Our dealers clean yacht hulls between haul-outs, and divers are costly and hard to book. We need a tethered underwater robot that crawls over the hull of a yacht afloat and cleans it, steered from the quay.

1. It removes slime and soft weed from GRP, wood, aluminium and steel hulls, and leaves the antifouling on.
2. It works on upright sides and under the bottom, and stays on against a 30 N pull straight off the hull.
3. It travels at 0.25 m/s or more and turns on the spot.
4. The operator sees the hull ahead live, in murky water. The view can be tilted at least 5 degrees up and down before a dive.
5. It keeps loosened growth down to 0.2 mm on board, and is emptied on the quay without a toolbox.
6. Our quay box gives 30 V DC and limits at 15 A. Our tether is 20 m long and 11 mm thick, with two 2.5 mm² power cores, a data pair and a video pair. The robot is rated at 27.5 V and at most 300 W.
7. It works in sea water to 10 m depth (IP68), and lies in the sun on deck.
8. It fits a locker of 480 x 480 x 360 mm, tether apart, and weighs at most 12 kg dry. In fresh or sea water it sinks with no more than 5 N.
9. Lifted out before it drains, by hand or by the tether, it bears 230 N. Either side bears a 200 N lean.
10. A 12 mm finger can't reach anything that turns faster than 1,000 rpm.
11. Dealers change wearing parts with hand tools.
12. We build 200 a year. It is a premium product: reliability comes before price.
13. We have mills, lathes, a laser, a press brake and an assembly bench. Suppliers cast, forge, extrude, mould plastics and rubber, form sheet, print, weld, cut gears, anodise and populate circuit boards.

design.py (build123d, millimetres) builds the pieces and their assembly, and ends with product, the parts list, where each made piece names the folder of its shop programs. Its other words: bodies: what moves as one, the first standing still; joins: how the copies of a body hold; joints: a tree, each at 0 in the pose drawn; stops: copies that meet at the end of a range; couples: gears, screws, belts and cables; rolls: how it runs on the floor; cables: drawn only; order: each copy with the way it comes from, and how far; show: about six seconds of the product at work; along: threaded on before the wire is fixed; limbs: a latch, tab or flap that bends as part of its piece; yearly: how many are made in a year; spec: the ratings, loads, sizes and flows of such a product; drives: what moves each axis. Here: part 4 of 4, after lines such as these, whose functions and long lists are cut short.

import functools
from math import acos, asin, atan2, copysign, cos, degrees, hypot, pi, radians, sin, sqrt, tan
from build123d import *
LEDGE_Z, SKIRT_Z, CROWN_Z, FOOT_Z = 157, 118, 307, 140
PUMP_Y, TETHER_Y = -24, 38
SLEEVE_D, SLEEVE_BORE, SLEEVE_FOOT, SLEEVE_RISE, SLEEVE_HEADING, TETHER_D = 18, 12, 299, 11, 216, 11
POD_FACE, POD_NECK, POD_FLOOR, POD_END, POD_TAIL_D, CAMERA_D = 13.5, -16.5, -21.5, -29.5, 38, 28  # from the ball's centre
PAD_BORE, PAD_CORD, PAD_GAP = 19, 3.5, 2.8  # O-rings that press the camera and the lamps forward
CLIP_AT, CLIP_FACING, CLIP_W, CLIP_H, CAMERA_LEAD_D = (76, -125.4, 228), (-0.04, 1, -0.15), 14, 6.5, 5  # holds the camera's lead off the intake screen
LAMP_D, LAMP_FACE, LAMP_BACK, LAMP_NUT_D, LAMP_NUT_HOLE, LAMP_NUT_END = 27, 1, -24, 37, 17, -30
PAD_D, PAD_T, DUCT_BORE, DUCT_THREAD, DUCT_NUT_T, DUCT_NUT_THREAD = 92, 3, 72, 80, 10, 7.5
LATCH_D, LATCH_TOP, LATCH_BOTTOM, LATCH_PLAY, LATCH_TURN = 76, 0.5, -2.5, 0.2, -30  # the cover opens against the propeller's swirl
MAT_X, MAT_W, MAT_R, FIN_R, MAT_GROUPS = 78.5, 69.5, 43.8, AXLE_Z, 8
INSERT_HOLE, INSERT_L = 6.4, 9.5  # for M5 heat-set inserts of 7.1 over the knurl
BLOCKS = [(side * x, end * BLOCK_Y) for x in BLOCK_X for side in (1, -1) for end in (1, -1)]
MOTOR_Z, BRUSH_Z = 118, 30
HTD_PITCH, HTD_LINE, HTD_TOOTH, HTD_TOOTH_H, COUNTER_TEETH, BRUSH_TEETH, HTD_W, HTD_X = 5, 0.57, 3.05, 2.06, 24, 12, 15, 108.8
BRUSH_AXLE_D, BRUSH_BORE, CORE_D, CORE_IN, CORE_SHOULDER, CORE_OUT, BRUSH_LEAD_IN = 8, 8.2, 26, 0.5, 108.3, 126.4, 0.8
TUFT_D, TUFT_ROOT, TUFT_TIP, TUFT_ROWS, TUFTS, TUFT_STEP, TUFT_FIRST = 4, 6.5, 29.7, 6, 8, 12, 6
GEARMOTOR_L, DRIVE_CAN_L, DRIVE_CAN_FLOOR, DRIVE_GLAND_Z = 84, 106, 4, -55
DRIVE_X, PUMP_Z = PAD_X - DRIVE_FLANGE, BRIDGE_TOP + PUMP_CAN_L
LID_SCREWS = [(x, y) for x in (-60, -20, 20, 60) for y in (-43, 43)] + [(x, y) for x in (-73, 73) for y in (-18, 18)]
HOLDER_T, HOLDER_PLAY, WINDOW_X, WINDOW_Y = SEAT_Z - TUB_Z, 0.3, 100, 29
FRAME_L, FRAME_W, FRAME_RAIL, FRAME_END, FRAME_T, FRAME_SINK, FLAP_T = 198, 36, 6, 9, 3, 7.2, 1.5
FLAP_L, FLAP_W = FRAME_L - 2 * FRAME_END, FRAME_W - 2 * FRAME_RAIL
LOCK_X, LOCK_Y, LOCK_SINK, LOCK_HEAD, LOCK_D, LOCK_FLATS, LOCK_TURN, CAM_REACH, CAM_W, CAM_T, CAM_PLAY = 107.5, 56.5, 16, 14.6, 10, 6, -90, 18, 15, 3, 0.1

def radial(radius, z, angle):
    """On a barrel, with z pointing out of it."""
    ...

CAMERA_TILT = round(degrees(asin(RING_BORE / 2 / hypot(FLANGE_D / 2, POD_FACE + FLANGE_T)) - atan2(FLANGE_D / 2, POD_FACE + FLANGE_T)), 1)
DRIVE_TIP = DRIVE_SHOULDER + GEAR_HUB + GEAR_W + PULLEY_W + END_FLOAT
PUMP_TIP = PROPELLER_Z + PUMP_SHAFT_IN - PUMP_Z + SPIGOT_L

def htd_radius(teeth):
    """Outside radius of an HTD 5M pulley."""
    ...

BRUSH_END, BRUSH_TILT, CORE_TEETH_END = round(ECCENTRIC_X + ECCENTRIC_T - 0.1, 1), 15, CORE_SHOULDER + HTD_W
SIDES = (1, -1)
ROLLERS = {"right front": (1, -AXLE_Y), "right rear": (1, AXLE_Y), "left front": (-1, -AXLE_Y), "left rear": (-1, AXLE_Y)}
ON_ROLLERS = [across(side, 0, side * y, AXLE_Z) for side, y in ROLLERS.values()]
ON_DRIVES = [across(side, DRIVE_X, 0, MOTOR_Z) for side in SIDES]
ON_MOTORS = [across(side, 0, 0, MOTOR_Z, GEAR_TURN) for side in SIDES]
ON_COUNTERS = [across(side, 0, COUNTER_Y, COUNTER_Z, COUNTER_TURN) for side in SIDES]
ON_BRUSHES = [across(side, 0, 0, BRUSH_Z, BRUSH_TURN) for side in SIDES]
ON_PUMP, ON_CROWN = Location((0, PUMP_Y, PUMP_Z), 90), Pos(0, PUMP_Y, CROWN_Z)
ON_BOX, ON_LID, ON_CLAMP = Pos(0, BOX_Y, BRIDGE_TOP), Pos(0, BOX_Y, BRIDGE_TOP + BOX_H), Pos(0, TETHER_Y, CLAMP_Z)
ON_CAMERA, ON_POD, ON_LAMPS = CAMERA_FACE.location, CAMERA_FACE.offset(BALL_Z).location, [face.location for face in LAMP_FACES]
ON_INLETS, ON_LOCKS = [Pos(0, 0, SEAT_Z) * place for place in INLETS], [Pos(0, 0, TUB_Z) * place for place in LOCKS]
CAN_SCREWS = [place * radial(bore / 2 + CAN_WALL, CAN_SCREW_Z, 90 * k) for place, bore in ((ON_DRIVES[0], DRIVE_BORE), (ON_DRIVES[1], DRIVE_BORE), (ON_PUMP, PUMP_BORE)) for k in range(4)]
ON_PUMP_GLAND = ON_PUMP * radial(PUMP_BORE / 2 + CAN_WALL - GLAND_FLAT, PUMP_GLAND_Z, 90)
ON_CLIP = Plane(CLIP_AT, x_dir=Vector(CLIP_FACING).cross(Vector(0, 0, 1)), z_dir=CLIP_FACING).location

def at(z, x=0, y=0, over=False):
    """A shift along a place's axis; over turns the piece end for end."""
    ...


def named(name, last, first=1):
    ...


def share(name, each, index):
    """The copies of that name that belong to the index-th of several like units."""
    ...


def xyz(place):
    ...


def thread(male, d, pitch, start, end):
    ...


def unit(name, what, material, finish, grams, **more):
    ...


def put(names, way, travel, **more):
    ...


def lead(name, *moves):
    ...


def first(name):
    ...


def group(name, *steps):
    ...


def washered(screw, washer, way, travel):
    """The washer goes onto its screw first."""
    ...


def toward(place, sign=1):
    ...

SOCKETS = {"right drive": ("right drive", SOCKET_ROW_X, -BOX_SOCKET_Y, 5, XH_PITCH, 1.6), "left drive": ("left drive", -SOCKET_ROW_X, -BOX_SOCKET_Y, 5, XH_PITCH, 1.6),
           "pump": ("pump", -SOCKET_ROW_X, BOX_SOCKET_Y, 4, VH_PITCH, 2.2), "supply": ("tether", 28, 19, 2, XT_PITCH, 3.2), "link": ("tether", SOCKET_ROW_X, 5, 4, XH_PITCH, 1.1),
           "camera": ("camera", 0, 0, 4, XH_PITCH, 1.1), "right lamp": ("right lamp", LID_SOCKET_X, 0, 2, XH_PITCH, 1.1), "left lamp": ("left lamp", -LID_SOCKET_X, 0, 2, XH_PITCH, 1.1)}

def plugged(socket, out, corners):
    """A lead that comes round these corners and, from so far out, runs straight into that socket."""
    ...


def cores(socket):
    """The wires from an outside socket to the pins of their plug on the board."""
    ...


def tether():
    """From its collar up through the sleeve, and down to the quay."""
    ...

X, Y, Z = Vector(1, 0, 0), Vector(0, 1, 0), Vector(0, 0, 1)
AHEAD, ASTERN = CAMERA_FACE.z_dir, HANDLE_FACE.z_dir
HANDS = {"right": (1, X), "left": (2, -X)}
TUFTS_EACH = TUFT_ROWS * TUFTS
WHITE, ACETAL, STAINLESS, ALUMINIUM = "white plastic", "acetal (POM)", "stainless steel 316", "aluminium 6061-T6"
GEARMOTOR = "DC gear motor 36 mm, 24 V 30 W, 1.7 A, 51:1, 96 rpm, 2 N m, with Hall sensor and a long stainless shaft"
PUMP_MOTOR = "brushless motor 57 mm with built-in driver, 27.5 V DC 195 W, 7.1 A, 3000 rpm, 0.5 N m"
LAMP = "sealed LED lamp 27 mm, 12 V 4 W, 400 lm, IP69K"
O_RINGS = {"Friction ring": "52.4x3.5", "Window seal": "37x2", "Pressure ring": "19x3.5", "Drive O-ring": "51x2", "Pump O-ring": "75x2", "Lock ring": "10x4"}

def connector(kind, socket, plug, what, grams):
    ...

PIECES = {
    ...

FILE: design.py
    **{name: {"bought": f"ORING {size}", "material": "rubber NBR"} for name, size in O_RINGS.items()},
    **connector("drive", "Socket", "Plug", "A-coded, 5 poles, 4 A", 12), **connector("pump", "Pump socket", "Pump plug", "T-coded, 4 poles, 12 A", 12),
    **connector("camera", "Camera socket", "Camera plug", "D-coded, 4 poles, 4 A", 12), **connector("lamp", "Lamp socket", "Lamp plug", "3 poles, 3 A", 6),
    **connector("tether", "Tether socket", "Tether plug", "keyed, 2 poles of 20 A and 4 for signals", 22),
    **unit("Tether collar", "strain-relief collar 17 x 12, moulded on the tether", "PA6", "black plastic", 2),
    **unit("Cable clip", "self-adhesive cable clip 14 x 14 for 5 mm", "PA6", "black plastic", 1), **unit("Drain valve", "umbrella valve 32 mm", "silicone", WHITE, 2),
    **unit("Insert", "heat-set insert M5 x 9.5 for a 6.4 hole", "brass", "brass", 1.3, threads=[thread(False, 5, 0.8, (0, 0, 0), (0, 0, -INSERT_L))]),
    "Wall insert": {"bought": "INSERT M3x4"}, "Gland": {"bought": "GLAND M12"}, "Pump gland": {"bought": "GLAND M16"}, "Bearing outer ring": {"bought": "BEARING 6801"}, "Bearing inner ring": {"bought": "BEARING 6801"},
    **unit("Ledge screw", "truss head screw M5 x 12, A4, blackened", STAINLESS, "blackened steel", 3, threads=[thread(True, 5, 0.8, (0, 0, 0), (0, 0, -12))]),
    **unit("Cover screw", "slotted pan head screw ISO 1580 M5 x 16, A4", STAINLESS, "stainless steel", 3.5, threads=[thread(True, 5, 0.8, (0, 0, 0), (0, 0, -16))]),
    **unit("Eccentric washer", "large washer ISO 7093 M3, A4", STAINLESS, "stainless steel", 0.3), **unit("Shaft washer", "large washer ISO 7093 M4, A4", STAINLESS, "stainless steel", 0.8),
    **unit("Brush washer", "large washer ISO 7093 M5, A4", STAINLESS, "stainless steel", 1.5),
    **unit("Post washer", "large washer ISO 7093 M5, A4", STAINLESS, "stainless steel", 1.5), **unit("Lock washer", "large washer DIN 9021 M2.5, A4", STAINLESS, "stainless steel", 0.3),
    **unit("Drive key", "parallel key DIN 6885 A 3 x 3 x 25, A4", STAINLESS, "stainless steel", 1.7),
    # Every tether, a spare too, comes from the cable's maker with its sleeve and grommet on it, free to slide above the collar
    **unit("Grommet", "grommet 18 x 24 x 3, threaded on the tether before its ends are moulded", "rubber EPDM", WHITE, 3),
    **unit("Sleeve", "braided PVC hose 12 x 18, threaded on the tether before its ends are moulded", "soft PVC", "#c4d6ea plastic", 22, tube=SLEEVE_D),
    **unit("Camera", "wide-angle video camera 28 mm, 12 V 1.2 W", "aluminium", "#1b1a16 plastic", 35),
    **unit("Lamp", LAMP, "aluminium", "chrome", 28), **unit("Lamp LED", LAMP, "silicone", "#d9d36a plastic", 1), **unit("Lamp glass", LAMP, "glass", "clear", 2),
    **unit("Round belt", "polyurethane round belt 5 mm, welded to 470 and stretched to 515", "TPU", "#0f8a58 plastic", 12), **unit("Brush belt", "toothed belt HTD 200-5M-15, polyurethane", "TPU", "black rubber", 10),
    **unit("Drive seal", "rotary shaft seal 12 x 22 x 7 for 5 bar, stainless spring", "rubber NBR", "black rubber", 3), **unit("Pump seal", "rotary shaft seal 8 x 16 x 7 for 5 bar, stainless spring", "rubber NBR", "black rubber", 2),
    **unit("Gearmotor", GEARMOTOR, "steel", "zinc steel", 420), **unit("Gearmotor shaft", GEARMOTOR, STAINLESS, "stainless steel", 55, threads=[thread(False, 4, 0.7, (0, 0, DRIVE_TIP), (0, 0, DRIVE_TIP - 12))]),
    **unit("Pump motor", PUMP_MOTOR, "steel", "black paint", 720), **unit("Pump shaft", PUMP_MOTOR, STAINLESS, "stainless steel", 40, threads=[thread(False, 4, 0.7, (0, 0, PUMP_TIP), (0, 0, PUMP_TIP - 10))]),
    **unit("Tuft", "tuft of nylon bristles 0.3 mm", "nylon bristle", "#efe9cf plastic", 0.2, flexible=True),
    **unit("Box seal", "O-ring 128 x 2", "rubber NBR", "black rubber", 2), **unit("Desiccant", "self-adhesive silica gel sachet 5 g", "paper", WHITE, 5),
    **unit("Bag", "filter bag, nylon mesh 180 micron, with a punched hem and a hook-and-loop mouth", "fabric", WHITE, 12),
}

BODIES, JOINTS, COUPLES = {"frame": ["Tub-1"]}, [], []
JOINS = [[insert, "Tub-1", "press"] for insert in named("Insert", 4) + named("Wall insert", 6) + named("Liner", 2) + named("Wall liner", 2)] + [[block, "Tub-1", "glue"] for block in named("Buoyancy block", len(BLOCKS))]
JOINS += [["Propeller cover-1", "Duct-1", "snap"]]  # a bayonet with a stop and a detent
JOINS += [["Handle plate-1", "Shell-1", "glue"]]  # with elastic polyurethane, which also beds it on the dome's slight curve
JOINS += [[nut, "Anchor-1", "press"] for nut in named("Clamp nut", 4)]
JOINS += [["Cable clip-1", "Shell-1", "glue"], ["Grommet-1", "Shell-1", "snap"], ["Sleeve-1", "Grommet-1", "press"], ["Desiccant-1", "Lid-1", "glue"]]
JOINS += [[seal, "Pump end-1", "press"] for seal in named("Pump seal", 2)] + [[valve, "Tub-1", "snap"] for valve in named("Drain valve", 2)]


def hinge(name, members, place, axis, **more):
    BODIES[name] = members
    JOINTS.append({"name": name, "type": "hinge", "on": "frame", "moves": name, "at": xyz(place), "axis": xyz(axis), **more})


for hand, (n, _) in HANDS.items():
    hinge(f"{hand} motor", [f"{name}-{n}" for name in ("Gearmotor shaft", "Bearing inner ring", "Drive key", "Drive pulley", "Shaft washer", "Shaft screw")], ON_DRIVES[n - 1], X)
    hinge(f"{hand} countershaft", [f"{name}-{n}" for name in ("Countershaft", "Counter pulley", "Gear")] + [f"{name}-{n + 2}" for name in ("Shaft washer", "Shaft screw")], ON_COUNTERS[n - 1] * at(DRIVE_X), X)
    hinge(f"{hand} brush", [f"Brush core-{n}", *share("Tuft", TUFTS_EACH, n)], ON_BRUSHES[n - 1] * at(CORE_OUT / 2), X)
    hinge(f"{hand} lock", [f"{name}-{n}" for name in ("Lock", "Lock cam", "Lock washer", "Lock screw")], ON_LOCKS[n - 1], Z, range=[LOCK_TURN, 0], holds_by=[f"Lock ring-{n}", f"Lock cam-{n}"])
    COUPLES += [{"follows": f"{hand} countershaft", "drive": f"{hand} motor", "ratio": -1, "between": [f"Gear-{n}", f"Drive pulley-{n}"]},
                {"follows": f"{hand} brush", "drive": f"{hand} countershaft", "between": [f"Brush core-{n}", f"Counter pulley-{n}"], "belt": f"Brush belt-{n}"},
                {"follows": f"{hand} front roller", "drive": f"{hand} motor", "between": [f"Half roller-{2 * n - 1}", f"Drive pulley-{n}"], "belt": f"Round belt-{2 * n - 1}"},
                {"follows": f"{hand} rear roller", "drive": f"{hand} front roller", "between": [f"Track wheel-{2 * n}", f"Track wheel-{2 * n - 1}"], "belt": f"Track-{n}"}]
    JOINS += [[seal, f"Drive end-{n}", "press"] for seal in share("Drive seal", 2, n)]
    JOINS += [[f"Bearing outer ring-{n}", f"Drive end-{n}", "press"], [f"Bearing inner ring-{n}", f"Gearmotor shaft-{n}", "press"],
              [f"Bag rod-{n}", f"Bag frame-{n}", "weld"]] + [[tuft, f"Brush core-{n}", "press"] for tuft in share("Tuft", TUFTS_EACH, n)]
for n, name in enumerate(ROLLERS, 1):
    hinge(f"{name} roller", [f"{piece}-{n}" for piece in ("Half roller", "Track wheel", "Thin float", "Separator", "Mat", "Grip ring")] + share("Wheel screw", 3, n) + share("Float", 4, n) + share("Bush", 2, n), ON_ROLLERS[n - 1] * at(MAT_X), X)
    JOINS += [[f"Bush-{2 * n - 1}", f"Half roller-{n}", "press"], [f"Bush-{2 * n}", f"Track wheel-{n}", "press"], [f"Separator-{n}", f"Half roller-{n}", "press"],
              [f"Mat-{n}", f"Float-{4 * n - 2}", "press"], [f"Grip ring-{n}", f"Thin float-{n}", "press"]]
hinge("propeller", ["Pump shaft-1", "Propeller-1", "Propeller screw-1"], ON_PUMP, Z)
hinge("camera tilt", ["Camera pod-1", "Camera-1", "Pressure ring-3", "Window-1", "Window seal-1", "Window flange-1", "Gland-3", *named("Window screw", 4)], ON_POD, X,
      range=[-CAMERA_TILT, CAMERA_TILT], holds_by=["Friction ring-1", "Camera pod-1"])


def sealed_motor(name, n, place, end, seals, motor, screws, ring, can, gland, *bearing):
    """The motor goes onto the end plate, then the seals over its shaft's cone and the can over its back."""
    out = toward(place)
    return group(name, first(end), *bearing, put(motor, -out, 75), put(screws, -out, 15), *[put(seal, out, 50) for seal in seals], {"put": [ring], "in_place": "opened"}, put(can, -out, 115),
                 *[put(screw, toward(CAN_SCREWS[4 * n - 4 + k]), 14) for k, screw in enumerate(share("Can screw", 4, n))], put(gland, Plane(place).y_dir, 12))


def roller(name, n, out):
    return group(name, first(f"Half roller-{n}"), *[put(disc, -out, 160) for disc in share("Float", 4, n) + [f"Thin float-{n}"]], put(f"Mat-{n}", -out, 160), put(f"Grip ring-{n}", -out, 90), put(f"Separator-{n}", -out, 35),
                 put(f"Bush-{2 * n - 1}", -out, 14), put(f"Track wheel-{n}", out, 12), put(share("Wheel screw", 3, n), out, 45), put(f"Bush-{2 * n}", out, 14))


ORDER = [first("Tub-1"), put(named("Insert", 4), Z, 12), put(named("Buoyancy block", len(BLOCKS)), -Z, 30), put("Drain valve-1", X, 10), put("Drain valve-2", -X, 10)]
for hand, (n, out) in HANDS.items():
    ORDER += [put(share("Wall insert", 3, n), out, 6), put(f"Liner-{n}", out, 6), put(f"Wall liner-{n}", -out, 6),
              group(f"{hand} counter pulley", first(f"Counter pulley-{n}"), put(f"Brush belt-{n}", -out, 20)), put(f"@{hand} counter pulley", Z, 160), put(f"Countershaft-{n}", out, 45),
              sealed_motor(f"{hand} drive", n, ON_DRIVES[n - 1], f"Drive end-{n}", share("Drive seal", 2, n), [f"Gearmotor-{n}", f"Gearmotor shaft-{n}"], share("Gearmotor screw", 4, n), f"Drive O-ring-{n}", f"Drive can-{n}",
                           f"Gland-{n}", put([f"Bearing outer ring-{n}", f"Bearing inner ring-{n}"], -out, 10)),
              lead(f"@{hand} drive", out * -34.2, Z * 80), put(share("Drive screw", 4, n), out, 15)]
for hand, (n, out) in HANDS.items():
    ORDER += [put(f"Drive key-{n}", Plane(ON_MOTORS[n - 1]).x_dir, 8), put(f"Drive pulley-{n}", out, 35), put(f"Gear-{n}", out, 35),
              *washered(f"Shaft screw-{n}", f"Shaft washer-{n}", out, 14), *washered(f"Shaft screw-{n + 2}", f"Shaft washer-{n + 2}", out, 14), put(f"Gear guard-{n}", out, 35), put(share("Guard screw", 2, n), out, 22)]
    for k in (2 * n - 1, 2 * n):
        ORDER += [put(f"Post-{k}", out, 20), *washered(f"Post screw-{k}", f"Post washer-{k}", -out, 18)]
ORDER += [group(f"{hand} brush", first(f"Brush core-{n}"), *[put(share("Tuft", TUFTS, (n - 1) * TUFT_ROWS + row + 1), toward(ON_BRUSHES[n - 1] * radial(0, 0, 360 * row / TUFT_ROWS)), 10) for row in range(TUFT_ROWS)],
                put(f"Tunnel seal-{n}", out, 30)) for hand, (n, out) in HANDS.items()]
ORDER += [lead("@left brush", X * 18, Z * -60),
          {**lead("@right brush", X.rotate(Axis.Y, -BRUSH_TILT) * -20, Z * -60), "turn": {"at": xyz((CORE_TEETH_END, 0, BRUSH_Z - htd_radius(BRUSH_TEETH))), "axis": xyz(Y), "angle": -BRUSH_TILT}},
          *[put(f"Eccentric-{n}", out, 12) for n, out in HANDS.values()], put("Brush axle-1", X, 2 * BRUSH_END + 10)]
# Each eccentric is turned until its belt's runs give 1 mm under 3 N, and clamped; then the axle's screws are tightened
ORDER += [step for name in ("Eccentric", "Brush") for n, out in HANDS.values() for step in washered(f"{name} screw-{n}", f"{name} washer-{n}", out, 15)]
ORDER += [roller(f"{name} roller", n, X * side) for n, (name, (side, _)) in enumerate(ROLLERS.items(), 1)]
for n, end in enumerate(("front", "rear"), 1):
    ORDER += [group(f"{end} axle", first(f"Axle-{n}"), *[put(f"@{hand} {end} roller", out, 215) for hand, (_, out) in HANDS.items()]), put(f"@{end} axle", -Z, 120)]
ORDER += [{"put": [belt], "in_place": "opened"} for belt in named("Round belt", 4) + named("Track", 2)]
for hand, (n, out) in HANDS.items():
    ORDER += [put(share("Spacer", 2, n), out, 12), put(f"Side cover-{n}", out, 20)]
    ORDER += [step for k in (2 * n - 1, 2 * n, 2 * n + 3, 2 * n + 4) for step in washered(f"Cover screw-{k}", f"Cover washer-{k}", out, 20)]
ORDER += [group(f"{hand} bag", first(f"Bag frame-{n}"), put(f"Bag rod-{n}", Z, 6), {"put": [f"Bag-{n}"], "in_place": "opened"}) for hand, (n, _) in HANDS.items()]
ORDER += [group("filter", first("Filter holder-1"), put(named("Flap", 2), Z, 10), put("@right bag", Z, 10), put("@left bag", Z, 10), put(named("Frame screw", 12), -Z, 12), put(named("Lock stop", 2), Z, 10),
                put(named("Stop screw", 4), -Z, 12), put(named("Lock", 2), -Z, 14), put(named("Lock ring", 2), Z, 10)),
          put("@filter", -Z, 130), *[lead(f"Lock cam-{n}", Z * 5, out * -16, Z * 150) for n, out in HANDS.values()], *[step for n in (1, 2) for step in washered(f"Lock screw-{n}", f"Lock washer-{n}", Z, 150)],
          sealed_motor("pump", 3, ON_PUMP, "Pump end-1", named("Pump seal", 2), ["Pump motor-1", "Pump shaft-1"], named("Pump screw", 4), "Pump O-ring-1", "Pump can-1", "Pump gland-1"),
          group("lid", first("Lid-1"), put(["Camera socket-1", *named("Lamp socket", 2)], Z, 12), put("Desiccant-1", -Z, 5)),
          group("board box", first("Box-1"), put("Board-1", Z, 35), put(named("Board screw", 4), Z, 40), put(["Socket-1", "Tether socket-1"], X, 12), put(["Socket-2", "Pump socket-1"], -X, 12), put("Box seal-1", Z, 5),
                put("@lid", Z, 10), put(named("Lid screw", len(LID_SCREWS)), Z, 16)),
          group("anchor", first("Anchor-1"), put(named("Clamp nut", 4), -Y, 5)),
          group("bridge", first("Bridge-1"), put("@anchor", -Z, 150), put(named("Anchor screw", 2), Z, 24), put(named("Anchor nut", 2), -Z, 14), put("@pump", Z, 10), put("@board box", Z, 10), put(named("Foot screw", 8), -Z, 18),
                put("Intake screen-1", Z, 45), put(named("Screen screw", 4), Z, 45)),
          put("@bridge", Z, 20), put(named("Bridge screw", 4), Z, 22), put("Plug-1", X, 12), put(["Plug-2", "Pump plug-1"], -X, 12),
          group("camera pod", first("Camera pod-1"), put("Gland-3", -AHEAD, 12), put("Pressure ring-3", AHEAD, 40), put("Camera-1", AHEAD, 40), put("Window seal-1", AHEAD, 5), put("Window-1", AHEAD, 8), put("Window flange-1", AHEAD, 5), put(named("Window screw", 4), AHEAD, 14)),
          group("camera", first("Camera cup-1"), put("Friction ring-1", AHEAD, 35), put("@camera pod", AHEAD, 75), put("Pivot screw-1", X, 16), put("Pivot screw-2", -X, 16)),
          *[group(f"{hand} lamp", first(f"Lamp bezel-{n}"), put([f"{name}-{n}" for name in ("Lamp", "Lamp LED", "Lamp glass")], -AHEAD, 22)) for hand, (n, _) in HANDS.items()],
          *[group(f"{hand} lamp nut", first(f"Lamp nut-{n}"), put(f"Pressure ring-{n}", AHEAD, 28)) for hand, (n, _) in HANDS.items()],
          group("shell", first("Shell-1"), lead("@camera", AHEAD * -8, Y * 70, Z * -200), put("Camera ring-1", AHEAD, 15), put(named("Ring screw", 4), AHEAD, 20),
                *[step for hand in HANDS for step in (put(f"@{hand} lamp", AHEAD, 30), lead(f"@{hand} lamp nut", AHEAD * -23, Y * 25, Z * -150))],
                put("Duct-1", Z, 40), put("Duct nut-1", -Z, 35), put("Cable clip-1", toward(ON_CLIP), 15),
                put("Handle plate-1", -ASTERN, 10), put("Handle-1", ASTERN, 10), put(named("Handle screw", 2), -ASTERN, 28)),
          # The tether's plug and collar go down through the shell's bare hole; its grommet and sleeve stay outside, further up the cable
          # The shell is held over the tub, on the slack of its three leads, while the tether is clamped and the plugs are screwed on
          put("Clamp-1", Y, 10), put("Tether collar-1", Y, 20), put("Clamp-2", Y, 15), put(named("Clamp screw", 4), Y, 40), put("Tether plug-1", X, 12), put(["Camera plug-1", *named("Lamp plug", 2)], Z, 12),
          # The duct finds the screen's socket before the ledge is screwed down; then grommet and sleeve slide down the tether into the hole
          put("@shell", Z, 200), put(named("Ledge screw", 4), Z, 16), put("Grommet-1", Z, 8), put("Sleeve-1", Z, 14),
          put("Propeller-1", Z, 50), put("Propeller screw-1", Z, 24), put("Propeller cover-1", Z, 12, turn={"at": xyz(ON_CROWN), "axis": xyz(Z), "angle": LATCH_TURN})]

DRIVE_CABLE_X = DRIVE_X + DRIVE_GLAND_Z

product = {
    "name": "Hull-cleaning robot",
    "yearly": 200,
    "pieces": PIECES,
    "bodies": BODIES,
    "joins": JOINS,
    "joints": JOINTS,
    "couples": COUPLES,
    "stops": [{"joint": "camera tilt", "at": angle, "between": ["Window flange-1", "Camera ring-1"]} for angle in (-CAMERA_TILT, CAMERA_TILT)]
    + [{"joint": f"{hand} lock", "at": angle, "between": [f"Lock cam-{n}", f"Lock stop-{n}"]} for hand, (n, _) in HANDS.items() for angle in (LOCK_TURN, 0)],
    "drives": [{"joint": f"{hand} motor", "by": [f"Gearmotor-{n}", f"Gearmotor shaft-{n}"], "rated": 2, "peak": 3.3, "speed": 576} for hand, (n, _) in HANDS.items()]
    + [{"joint": "propeller", "by": ["Pump motor-1", "Pump shaft-1"], "rated": 0.5, "peak": 0.6, "speed": 18000}],
    "limbs": [{"name": f"{hand} flap", "of": f"Flap-{n}", "box": [[-FLAP_L / 2, -FLAP_W / 2, -1], [FLAP_L / 2, FLAP_W / 2 - 1, 2 * FLAP_T]],
               "at": xyz(ON_INLETS[n - 1] * at(FLAP_T, 0, -FLAP_W / 2)), "axis": xyz(out), "range": [0, 60]} for hand, (n, out) in HANDS.items()],
    # On land it stands on the mats; on a hull their fins fold, and it runs on the grip rings at 0.28 m/s with the brush pressed in by 4
    "rolls": {"along": xyz(-Y), "wheels": [[f"{name} roller", f"Mat-{n}"] for n, name in enumerate(ROLLERS, 1)], "driven_by": "right front roller"},
    # Rails: the isolated box on the quay (left out) gives 30 V and limits at 15 A; its switch cuts all drives. The tether's 20 m of 2.5 mm2 leave 27.2 V at J1 in work, 26.6 V at the rated 10.9 A,
    #   and 25.4 V at 14.8 A, when all drives are at their limits. Fuses: F1, 10 A, for the pump; F2, 7 A, for the traction; F3, 1 A, for the converters.
    #   12 V, 1 A from U2 for camera and lamps; 5 V, 1 A from U1 for the controller U3, the RS-485 driver U4 and the sensors.
    # Traction: H-bridges U5 and U6, 1.7 A rated at a loss of 0.6 W each, limited to 2.9 A and pulsed to 24 V, to J3 and J4; five cores each, two for the motor and three for its Hall sensor.
    #   The controller stops a motor whose sensor stands still, as when a line winds on the brush.
    # Pump: high-side switch Q1 to J5, 7.1 A rated, limited to 8.5 A by the motor's driver, measured by R1 and U7; four cores, with speed demand and tacho. The remote's anti-cavitation button opens Q1.
    # Lamps: switch Q3 to J7 and J8, 0.33 A each. Camera: 12 V and a video pair on J6, passed on to the tether at J2 beside the RS-485 pair. U8 senses the box's temperature.
    # The tether and these six leads end in sealed plugs outside the box, and each kind fits its own socket only. None passes the intake screen's slots.
    "cables": [
        tether(),
        plugged("tether", 89, [ON_CLAMP, (0, TETHER_Y, 226), (152, TETHER_Y - 6, 226)]),
        *[plugged(f"{hand} drive", 69, [(side * DRIVE_CABLE_X, 0, MOTOR_Z + 18), (side * DRIVE_CABLE_X, 0, 200), (side * 140, 6, 200)]) for hand, side in zip(HANDS, SIDES)],
        plugged("pump", 83, [ON_PUMP_GLAND * at(-14), ON_PUMP_GLAND * at(112)]),
        # The leads of camera and lamps hang in loops behind the fenders, so that the shell lifts 200 with them plugged in
        plugged("camera", 66, [ON_POD * at(POD_FLOOR + PAD_GAP), ON_POD * at(POD_END - 42), (36, -96, 248), *[ON_CLIP * at(CLIP_H, x) for x in (-20, 22)], (108, -100, 172), (108, -45, 172), (108, -45, 262), (70, 66, 272)]),
        *[plugged(f"{hand} lamp", 52, [place * at(LAMP_BACK), place * at(LAMP_BACK - 36), (side * 135, -105, 166), (side * 135, -62, 166), (side * 128, -62, 255), (side * 105, 55, 258)]) for hand, side, place in zip(HANDS, SIDES, ON_LAMPS)],
        *[wire for socket in SOCKETS for wire in cores(socket)],
    ],
    "order": ORDER,
    "show": [{"move": {"camera tilt": -CAMERA_TILT}, "seconds": 0.3}, {"move": {"camera tilt": CAMERA_TILT}, "seconds": 0.4}, {"light": True, "seconds": 0.3},
             {"move": {"propeller": 1440, "right flap": 50, "left flap": 50}, "seconds": 0.9},
             {"move": {"right motor": 1440, "left motor": 1440, "propeller": 5940}, "seconds": 2.5, "steady": True},
             {"move": {"right motor": 288, "left motor": 288, "propeller": 9600}, "seconds": 2, "steady": True}],
    "spec": {"size": [425, 425, None], "grams": 9500, "volts": 27.5, "watts": 300, "ip": 68,
             # The robot is lifted out by its handle or its tether before it has drained, and a hand leans on a side cover; the tether alone bears 1,180 N, the chassis doesn't
             "loads": [{"on": "Handle-1", "newtons": 230, "way": xyz(Y)}, {"on": "Clamp-1", "newtons": 230, "way": xyz(Z)}, {"on": "Side cover-1", "newtons": 200, "way": xyz(-Z)}],
             "flows": [{"of": "water", "bar": 0.05, "in": xyz(ON_INLETS[0] * at(-HOLDER_T / 2)), "out": [DUCT_BORE / 2 - 6, PUMP_Y + 6, CROWN_Z - 6], "open": {"right flap": 60}, "bore": 8}]},
}
